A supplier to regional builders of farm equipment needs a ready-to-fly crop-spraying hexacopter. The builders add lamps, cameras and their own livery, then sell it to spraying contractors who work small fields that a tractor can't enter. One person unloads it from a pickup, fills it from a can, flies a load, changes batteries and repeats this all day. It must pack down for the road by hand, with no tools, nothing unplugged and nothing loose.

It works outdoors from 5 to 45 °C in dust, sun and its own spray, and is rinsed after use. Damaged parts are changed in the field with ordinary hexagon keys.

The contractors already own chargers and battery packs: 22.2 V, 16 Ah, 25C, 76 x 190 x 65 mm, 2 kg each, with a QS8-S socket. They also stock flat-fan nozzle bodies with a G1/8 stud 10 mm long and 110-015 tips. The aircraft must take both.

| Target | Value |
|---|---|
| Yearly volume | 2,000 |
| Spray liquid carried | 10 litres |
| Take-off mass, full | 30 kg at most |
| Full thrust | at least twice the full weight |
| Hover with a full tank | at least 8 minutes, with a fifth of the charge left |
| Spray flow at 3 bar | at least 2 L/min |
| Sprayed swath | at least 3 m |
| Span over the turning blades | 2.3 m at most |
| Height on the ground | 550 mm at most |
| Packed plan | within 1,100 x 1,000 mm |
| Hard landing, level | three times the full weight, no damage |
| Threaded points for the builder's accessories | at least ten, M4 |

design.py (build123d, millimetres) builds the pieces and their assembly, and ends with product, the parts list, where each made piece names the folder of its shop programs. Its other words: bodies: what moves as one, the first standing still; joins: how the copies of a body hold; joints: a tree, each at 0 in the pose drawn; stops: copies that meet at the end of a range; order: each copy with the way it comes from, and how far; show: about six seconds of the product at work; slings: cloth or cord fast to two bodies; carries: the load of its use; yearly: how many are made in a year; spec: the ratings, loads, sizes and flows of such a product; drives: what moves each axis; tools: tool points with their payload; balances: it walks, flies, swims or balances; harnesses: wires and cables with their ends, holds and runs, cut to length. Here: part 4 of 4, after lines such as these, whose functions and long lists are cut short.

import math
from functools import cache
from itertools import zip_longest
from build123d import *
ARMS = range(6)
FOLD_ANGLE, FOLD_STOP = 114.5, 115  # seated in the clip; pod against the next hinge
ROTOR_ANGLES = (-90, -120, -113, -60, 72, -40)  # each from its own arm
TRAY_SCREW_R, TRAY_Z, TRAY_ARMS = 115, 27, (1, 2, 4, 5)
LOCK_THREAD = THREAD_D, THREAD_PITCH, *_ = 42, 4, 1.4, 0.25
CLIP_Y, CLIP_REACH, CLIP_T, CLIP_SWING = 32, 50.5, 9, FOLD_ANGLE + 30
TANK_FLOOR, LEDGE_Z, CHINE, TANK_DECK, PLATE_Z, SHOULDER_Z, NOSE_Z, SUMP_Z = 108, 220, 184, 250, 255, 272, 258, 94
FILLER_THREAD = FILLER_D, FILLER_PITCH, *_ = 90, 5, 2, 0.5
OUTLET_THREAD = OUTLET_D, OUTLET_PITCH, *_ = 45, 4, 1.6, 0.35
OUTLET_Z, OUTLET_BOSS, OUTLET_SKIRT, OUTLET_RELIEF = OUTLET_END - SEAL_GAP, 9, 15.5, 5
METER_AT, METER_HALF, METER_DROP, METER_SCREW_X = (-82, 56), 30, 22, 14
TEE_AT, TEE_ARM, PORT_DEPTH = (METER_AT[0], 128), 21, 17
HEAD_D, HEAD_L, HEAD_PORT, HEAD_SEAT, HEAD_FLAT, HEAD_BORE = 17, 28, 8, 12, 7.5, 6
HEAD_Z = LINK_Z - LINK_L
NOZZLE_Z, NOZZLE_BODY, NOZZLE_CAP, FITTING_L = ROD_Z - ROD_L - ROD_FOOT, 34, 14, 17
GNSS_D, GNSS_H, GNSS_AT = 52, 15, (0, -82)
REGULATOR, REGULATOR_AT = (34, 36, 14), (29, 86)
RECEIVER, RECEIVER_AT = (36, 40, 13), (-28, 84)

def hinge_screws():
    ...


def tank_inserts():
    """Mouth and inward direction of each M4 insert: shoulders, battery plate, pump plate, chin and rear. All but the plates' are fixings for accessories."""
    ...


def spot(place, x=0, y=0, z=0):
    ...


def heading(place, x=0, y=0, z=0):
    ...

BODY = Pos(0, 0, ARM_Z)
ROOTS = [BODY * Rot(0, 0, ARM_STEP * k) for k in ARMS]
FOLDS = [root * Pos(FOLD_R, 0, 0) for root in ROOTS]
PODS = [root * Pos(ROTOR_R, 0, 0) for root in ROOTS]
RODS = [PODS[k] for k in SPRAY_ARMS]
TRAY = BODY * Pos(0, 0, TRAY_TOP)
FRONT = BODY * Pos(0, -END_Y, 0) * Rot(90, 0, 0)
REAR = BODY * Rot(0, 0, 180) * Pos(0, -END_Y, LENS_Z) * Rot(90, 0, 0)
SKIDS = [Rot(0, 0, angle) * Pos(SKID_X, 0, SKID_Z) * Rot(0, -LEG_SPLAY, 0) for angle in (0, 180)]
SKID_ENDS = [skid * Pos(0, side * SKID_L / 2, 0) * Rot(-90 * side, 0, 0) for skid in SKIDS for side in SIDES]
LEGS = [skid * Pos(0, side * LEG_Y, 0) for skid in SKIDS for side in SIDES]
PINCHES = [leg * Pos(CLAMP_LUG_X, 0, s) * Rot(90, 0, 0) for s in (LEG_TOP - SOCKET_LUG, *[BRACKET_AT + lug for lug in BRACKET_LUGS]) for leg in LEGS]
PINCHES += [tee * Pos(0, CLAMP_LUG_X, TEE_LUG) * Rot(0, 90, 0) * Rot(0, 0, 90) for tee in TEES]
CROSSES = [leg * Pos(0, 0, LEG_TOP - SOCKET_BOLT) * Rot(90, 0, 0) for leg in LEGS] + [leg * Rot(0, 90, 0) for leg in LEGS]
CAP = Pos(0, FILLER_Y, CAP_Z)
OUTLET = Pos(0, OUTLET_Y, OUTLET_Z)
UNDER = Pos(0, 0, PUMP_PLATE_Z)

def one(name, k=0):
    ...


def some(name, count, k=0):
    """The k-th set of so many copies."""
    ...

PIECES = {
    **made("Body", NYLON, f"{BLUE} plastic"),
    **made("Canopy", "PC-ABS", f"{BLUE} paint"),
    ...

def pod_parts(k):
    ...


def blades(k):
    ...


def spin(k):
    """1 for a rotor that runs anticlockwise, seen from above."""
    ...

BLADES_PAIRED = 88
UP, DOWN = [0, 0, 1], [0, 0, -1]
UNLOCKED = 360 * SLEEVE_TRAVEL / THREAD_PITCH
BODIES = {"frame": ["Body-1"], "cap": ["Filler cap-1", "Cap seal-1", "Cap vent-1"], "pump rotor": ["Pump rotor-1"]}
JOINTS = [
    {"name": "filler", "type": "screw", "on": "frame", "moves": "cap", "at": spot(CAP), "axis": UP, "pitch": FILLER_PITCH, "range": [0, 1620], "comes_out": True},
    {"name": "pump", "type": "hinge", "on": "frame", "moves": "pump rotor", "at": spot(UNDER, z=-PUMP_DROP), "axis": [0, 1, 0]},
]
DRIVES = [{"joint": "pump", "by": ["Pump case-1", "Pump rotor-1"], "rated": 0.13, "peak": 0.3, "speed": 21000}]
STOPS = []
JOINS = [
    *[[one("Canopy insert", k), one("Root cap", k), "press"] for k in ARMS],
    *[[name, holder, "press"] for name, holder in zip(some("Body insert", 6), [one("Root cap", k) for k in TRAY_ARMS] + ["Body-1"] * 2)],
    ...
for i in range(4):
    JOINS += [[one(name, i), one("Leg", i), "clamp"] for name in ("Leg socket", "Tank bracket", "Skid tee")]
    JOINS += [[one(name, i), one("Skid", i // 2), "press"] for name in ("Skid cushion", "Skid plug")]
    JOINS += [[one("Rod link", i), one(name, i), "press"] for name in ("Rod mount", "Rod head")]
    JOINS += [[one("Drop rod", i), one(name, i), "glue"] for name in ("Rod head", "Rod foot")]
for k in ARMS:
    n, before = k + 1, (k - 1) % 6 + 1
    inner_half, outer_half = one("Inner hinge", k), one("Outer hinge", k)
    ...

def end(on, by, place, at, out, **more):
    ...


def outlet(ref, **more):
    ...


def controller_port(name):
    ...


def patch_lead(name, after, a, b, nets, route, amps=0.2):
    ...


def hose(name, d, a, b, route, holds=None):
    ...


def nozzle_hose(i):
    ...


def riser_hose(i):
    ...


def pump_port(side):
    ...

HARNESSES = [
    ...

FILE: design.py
    {"name": "Regulator feed", "after": "@avionics",
     "ends": {"power": outlet("J9"), "unit": end("Regulator-1", "lead", TRAY, (REGULATOR_AT[0] + 10, REGULATOR_AT[1] - REGULATOR[1] / 2, 7), (0, -1, 0))},
     "runs": [["power", 95, spot(BODY, 20, 42, 18), spot(BODY, 42, 44, 28), "unit"]],
     "wires": [["VAUX", "power.2", "unit.1", "AWG22 silicone red", 0.2], ["GND", "power.1", "unit.2", "AWG22 silicone black", 0.2]]},
    patch_lead("Controller supply", "@avionics", end("Regulator-1", "lead", TRAY, (REGULATOR_AT[0] - 10, REGULATOR_AT[1] - REGULATOR[1] / 2, 7), (0, -1, 0)),
               controller_port("supply"), ["+5V", "+5V", "VOLTS", "VOLTS_RETURN", "GND", "GND"], [34], 0.75),
    patch_lead("Radio lead", "@avionics", end("Radio receiver-1", "lead", TRAY, (RECEIVER_AT[0] + 10, RECEIVER_AT[1] - RECEIVER[1] / 2, 7), (0, -1, 0)),
               controller_port("radio"), ["+5V", "SBUS", "TELEM_TX", "TELEM_RX", "GND"], [30], 0.4),
    patch_lead("Satellite lead", "@avionics", end("Satellite receiver-1", "lead", TRAY, (-GNSS_D / 2, GNSS_AT[1], 6), (-1, 0, 0)),
               controller_port("satellite"), ["+5V", "CAN_H", "CAN_L", "GND"], [68, spot(TRAY, -38, -62, 9)]),
    patch_lead("Lamp lead", "@avionics", end("Status lamp-1", "lead", REAR, (0, 0, -8.2), (0, 0, -1)),
               controller_port("lamp"), ["+5V", "LAMP", "GND"], [128, spot(TRAY, 0, 105, 5)]),
    patch_lead("Camera lead", "@avionics", end("Camera-1", "lead", FRONT, (0, 0, -19), (0, 0, -1)),
               end("Radio receiver-1", "JST GH 4", TRAY, (RECEIVER_AT[0] + 8, RECEIVER_AT[1] + RECEIVER[1] / 2, 7), (0, 1, 0), row=[1, 0, 0]),
               ["+5V", "VIDEO_TX", "VIDEO_RX", "GND"], [288, spot(BODY, -8, -90, 20), spot(BODY, -12, 105, 20)]),
    hose("Suction hose", 8, end("Outlet elbow-1", "fitting", OUTLET, (TEE_ARM + 3, 0, -OUTLET_BOSS - 13), (1, 0, 0)), pump_port(1), [127]),
    hose("Pressure hose", 8, pump_port(-1), end("Flow meter-1", "fitting", UNDER, (METER_AT[0], METER_AT[1] - METER_HALF, -METER_DROP), (0, -1, 0)), [75]),
    *[riser_hose(i) for i in range(2)],
    *[nozzle_hose(i) for i in range(4)],
]


# Order of assembly

def put(names, way, travel=30):
    return {"put": names if isinstance(names, list) else [names], "from": way, "travel": travel}


def first(*names):
    return {"put": list(names)}


def group(name, steps, way, travel):
    return [{"group": name, "steps": steps}, put("@" + name, way, travel)]


def screwed(name, at, way, pitch, turning, sliding):
    return {"put": [name], "lead": pitch, "at": at, "path": [[v * length for v in way] for length in (turning, sliding)]}


def bolted(name, k, place):
    return [put(one(name + " bolt", k), heading(place, z=1), 60), put(one(name + " nut", k), heading(place, z=-1), 10)]


def stub_steps(k):
    out, back, side = heading(ROOTS[k], 1), heading(ROOTS[k], -1), heading(ROOTS[k], y=1)
    screws = some("Hinge screw", 8, k)
    steps = [first(one("Inner hinge", k)), put(one("Stub arm", k), back, 70), put(one("Root collar", k), back, 100)]
    steps += [put(screws[i:i + 2], heading(ROOTS[k], *hinge_screws()[i][1]), 10) for i in range(0, 8, 2)]
    steps += [put([one("Pivot bush", 2 * k + i), one("Hinge plug", 2 * k + i)], way, 10) for i, way in enumerate((UP, DOWN))]
    steps += [put(one("Clip knuckle", k), side), put(some("Knuckle screw", 2, k), side), put(one("Arm clip", k), side), *bolted("Clip", k, BODY)]
    inserts = [one("Canopy insert", k), *[one("Body insert", i) for i, arm in enumerate(TRAY_ARMS) if arm == k]]
    return [*group(f"stub {k + 1}", steps, out, 90), *group(f"root cap {k + 1}", [first(one("Root cap", k)), put(inserts, UP)], UP, 30), put(some("Crush tube", 2, k), UP, 40),
            put(some("Root washer", 2, 2 * k), UP), put(some("Root bolt", 2, k), UP, 60), put(some("Root washer", 2, 2 * k + 1), DOWN), put(some("Root nut", 2, k), DOWN)]


def arm_steps(k):
    out, side = heading(ROOTS[k], 1), heading(ROOTS[k], y=-1)
    boom = [first(one("Outer hinge", k)), *[put(one("Knuckle bush", 2 * k + i), way, 10) for i, way in enumerate((UP, DOWN))], put(one("Arm tube", k), out, 70), put(one("Arm rivet", k), side)]
    return [*group(f"boom {k + 1}", boom, out, 60), *bolted("Pivot", k, BODY), screwed(one("Lock sleeve", k), spot(FOLDS[k]), out, THREAD_PITCH, 20, 320),
            put([*pod_parts(k), one("Motor bell", k)], out, 60), put(one("Tube screw", k), UP), put(some("Pod screw", 2, k), UP)]


def gear_steps(side):
    pair, down = (2 * side, 2 * side + 1), heading(SKIDS[side], z=-1)
    sockets, steps = [], [first(one("Skid", side))]
    for i in pair:
        end, up = heading(SKID_ENDS[i], z=1), heading(LEGS[i], z=1)
        sockets += group(f"socket {i + 1}", [first(one("Leg socket", i)), put(some("Socket O-ring", 4, i), UP, 10)], DOWN, 30)
        sockets += [put(some("Socket washer", 4, i), DOWN, 15), put(some("Socket screw", 4, i), DOWN, 15), put(some("Socket nut", 4, i), UP, 80)]
        steps += [put(one("Skid tee", i), end, 260), *bolted("Cross", 4 + i, CROSSES[4 + i]), put(one("Skid cushion", i), end, 200), put(one("Skid plug", i), end),
                  put(one("Leg", i), up, 40), *bolted("Pinch", 12 + i, PINCHES[12 + i]), put(one("Tank bracket", i), up, 160),
                  *bolted("Pinch", 4 + i, PINCHES[4 + i]), *bolted("Pinch", 8 + i, PINCHES[8 + i])]
    return sockets + group(f"gear {side + 1}", steps, down, 45) + [step for i in pair for step in bolted("Cross", i, CROSSES[i]) + bolted("Pinch", i, PINCHES[i])]


def rod_steps(i):
    steps = [first(one("Rod head", i)), put(one("Rod fitting", i), heading(RODS[i], -1)), put(one("Drop rod", i), DOWN), put(one("Rod foot", i), DOWN),
             put([one("Nozzle body", i), one("Nozzle cap", i)], DOWN), put(one("Rod link", i), UP)]
    return [put(one("Rod mount", i), DOWN), put(some("Mount screw", 4, i), DOWN), *group(f"rod {i + 1}", steps, DOWN, 30)]


def propeller_steps(k):
    washers = some("Blade washer", 4, k)
    stack = (some("Hub screw", 4, k), washers[1::2], blades(k), washers[::2], some("Wave washer", 2, k), one("Hub bar", k), some("Blade bolt", 2, k))
    return group(f"hub {k + 1}", [first(one("Blade hub", k)), put(some("Blade post", 2, k), UP)], UP, 30) + [put(names, UP) for names in stack]


AHEAD, ASTERN = [0, -1, 0], [0, 1, 0]
TANK_STEPS = [
    first("Tank-1"), put(some("Tank insert", 8), UP, 10), put(some("Tank insert", 4, 2), DOWN, 10),
    *[put(some("Tank insert", 2, k), [round(-v, 6) for v in tank_inserts()[2 * k][1]], 10) for k in range(6, 11)],
    put("Battery plate-1", UP), put(some("Plate screw", 4), UP),
    {"group": "outlet", "steps": [first("Outlet cap-1"), put("Strainer-1", UP), put("Outlet seal-1", UP, 35)]},
    screwed("@outlet", spot(OUTLET), DOWN, OUTLET_PITCH, 15, 25), put("Outlet elbow-1", DOWN),
    # Meter and tee are pushed onto their tube first, and go onto the studs as one
    {"group": "metering", "steps": [first("Flow meter-1"), put("Meter tube-1", ASTERN), put("Hose tee-1", ASTERN)]},
    *group("pump set", [first("Pump plate-1"), put(some("Pump stud", 4) + some("Fitting stud", 3), UP), put(["Pump case-1", "Pump rotor-1"], DOWN),
                        put("@metering", DOWN), put("Height radar-1", DOWN), put(some("Stud nut", 7), DOWN, 10)], DOWN, 30),
    put(some("Plate screw", 4, 1), DOWN, 10),
]
ORDER = [
    first("Body-1"), put(some("Body insert", 2, 2), AHEAD), put(some("Tie mount", 6), UP, 60), put(some("Deck spacer", 12), UP, 60),
    put(some("Aerial", 2), DOWN), put(some("Aerial nut", 2), UP, 80),
    *[step for k in ARMS for step in stub_steps(k)],
    *[step for side in range(2) for step in gear_steps(side)],
    *group("power", [first("Belly cover-1"), put("Belly gasket-1", UP), put(["Loom grommet-1", *some("Lead grommet", 2)], DOWN), put("Power board-1", UP), put(some("Board screw", 4), UP)], DOWN, 50),
    put(some("Cover screw", 6), DOWN),
    *[step for k in ARMS for step in arm_steps(k)],
    *group("front", [first("Front panel-1"), put(["Panel gasket-1", "Camera-1"], ASTERN)], AHEAD, 30), put(some("Panel screw", 2), AHEAD),
    *group("lamp", [first("Lamp lens-1"), put("Status lamp-1", AHEAD)], ASTERN, 30),
    *group("avionics", [first("Avionics tray-1"), put([*some("Controller damper", 4), "Satellite receiver-1", "Regulator-1", "Radio receiver-1"], UP), put("Flight controller-1", UP)], UP, 30),
    *[put(some(name, 4), UP) for name in ("Tray washer", "Tray O-ring", "Tray screw")],
    put(some("Bracket nut", 4), ASTERN, 20), *group("tank", TANK_STEPS, DOWN, 300), put(some("Bracket washer", 4), DOWN), put(some("Bracket screw", 4), DOWN, 80),
    {"group": "filler", "steps": [first("Filler cap-1"), put("Cap seal-1", DOWN)]}, screwed("@filler", spot(CAP), UP, FILLER_PITCH, 22, 10),
    {"put": ["Cap tether-1"], "in_place": "opened"}, put("Cap vent-1", UP),  # the band is stretched over the cap
    put("Tether screw-1", [1, 0, 0]), put("Tether nut-1", [-1, 0, 0]),
    put(some("Hose wye", 2), ASTERN, 20), {"put": some("Wye tie", 2), "in_place": "tied"},
    *[step for i in range(4) for step in rod_steps(i)],
    put("Canopy gasket-1", UP), put("Canopy-1", UP, 50), put(some("Sealing washer", 6), UP), put(some("Canopy screw", 6), UP),
    *[step for k in ARMS for step in propeller_steps(k)],
    *[{"put": [name], "path": [[0, 0, 4], [0, 260, 0]]} for name in some("Battery", 2)], {"put": some("Battery strap", 2), "in_place": "threaded"},
    put(some("Battery plug", 2), ASTERN, 20),
]


def running(turns, parked=False):
    """Rotors and pump after so many turns; parked, each hub stands across its arm."""
    return {"pump": 360 * turns, **{f"rotor {k + 1}": spin(k) * 360 * turns + parked * (90 - ROTOR_ANGLES[k]) for k in ARMS}}


def each(joint, value):
    return {joint.format(k + 1): value for k in ARMS}


SHOW = [
    {"light": True, "seconds": 0.2},
    {"move": running(5), "seconds": 2.5, "steady": True},
    {"move": running(6, parked=True), "seconds": 0.8},
    {"move": {**each("blade {}a", BLADES_PAIRED), **each("blade {}b", -BLADES_PAIRED), **each("lock {}", UNLOCKED), **each("clip {}", CLIP_SWING)}, "seconds": 1.3},
    {"move": each("fold {}", FOLD_ANGLE), "seconds": 1.8},
]

product = {
    "name": "Ten-litre crop-spraying hexacopter",
    "yearly": 2000,
    "pieces": PIECES,
    "bodies": BODIES,
    "joins": JOINS,
    "joints": JOINTS,
    "stops": STOPS,
    "drives": DRIVES,
    "slings": [["Cap tether-1", "frame", "cap"]],  # its eye turns freely under the breather
    "tools": [{"on": "Tank-1", "at": [0, -20, CHINE], "payload_kg": 10}],
    "carries": [{"on": ["Tank-1"], "newtons": 100}],
    "balances": True,  # it flies
    "harnesses": HARNESSES,
    "order": ORDER,
    "show": SHOW,
    "spec": {
        "grams": 16500,
        "volts": 44.4,
        "size": [None, None, 500],
        "loads": [{"on": "Pod case-1", "newtons": 118, "way": UP, "at": spot(PODS[0])}],  # peak thrust
        "flows": [{"of": "water", "bar": 0.02, "in": [0, -20, CHINE], "out": spot(OUTLET, TEE_ARM, 0, -OUTLET_BOSS - 13), "bore": 1.5},
                  {"of": "water", "bar": 3.5, "in": spot(RODS[0], 2 - HEAD_FLAT - FITTING_L, 0, HEAD_Z - HEAD_PORT), "out": spot(RODS[0], z=NOZZLE_Z - NOZZLE_BODY - NOZZLE_CAP + 3), "bore": 1}],
    },
}
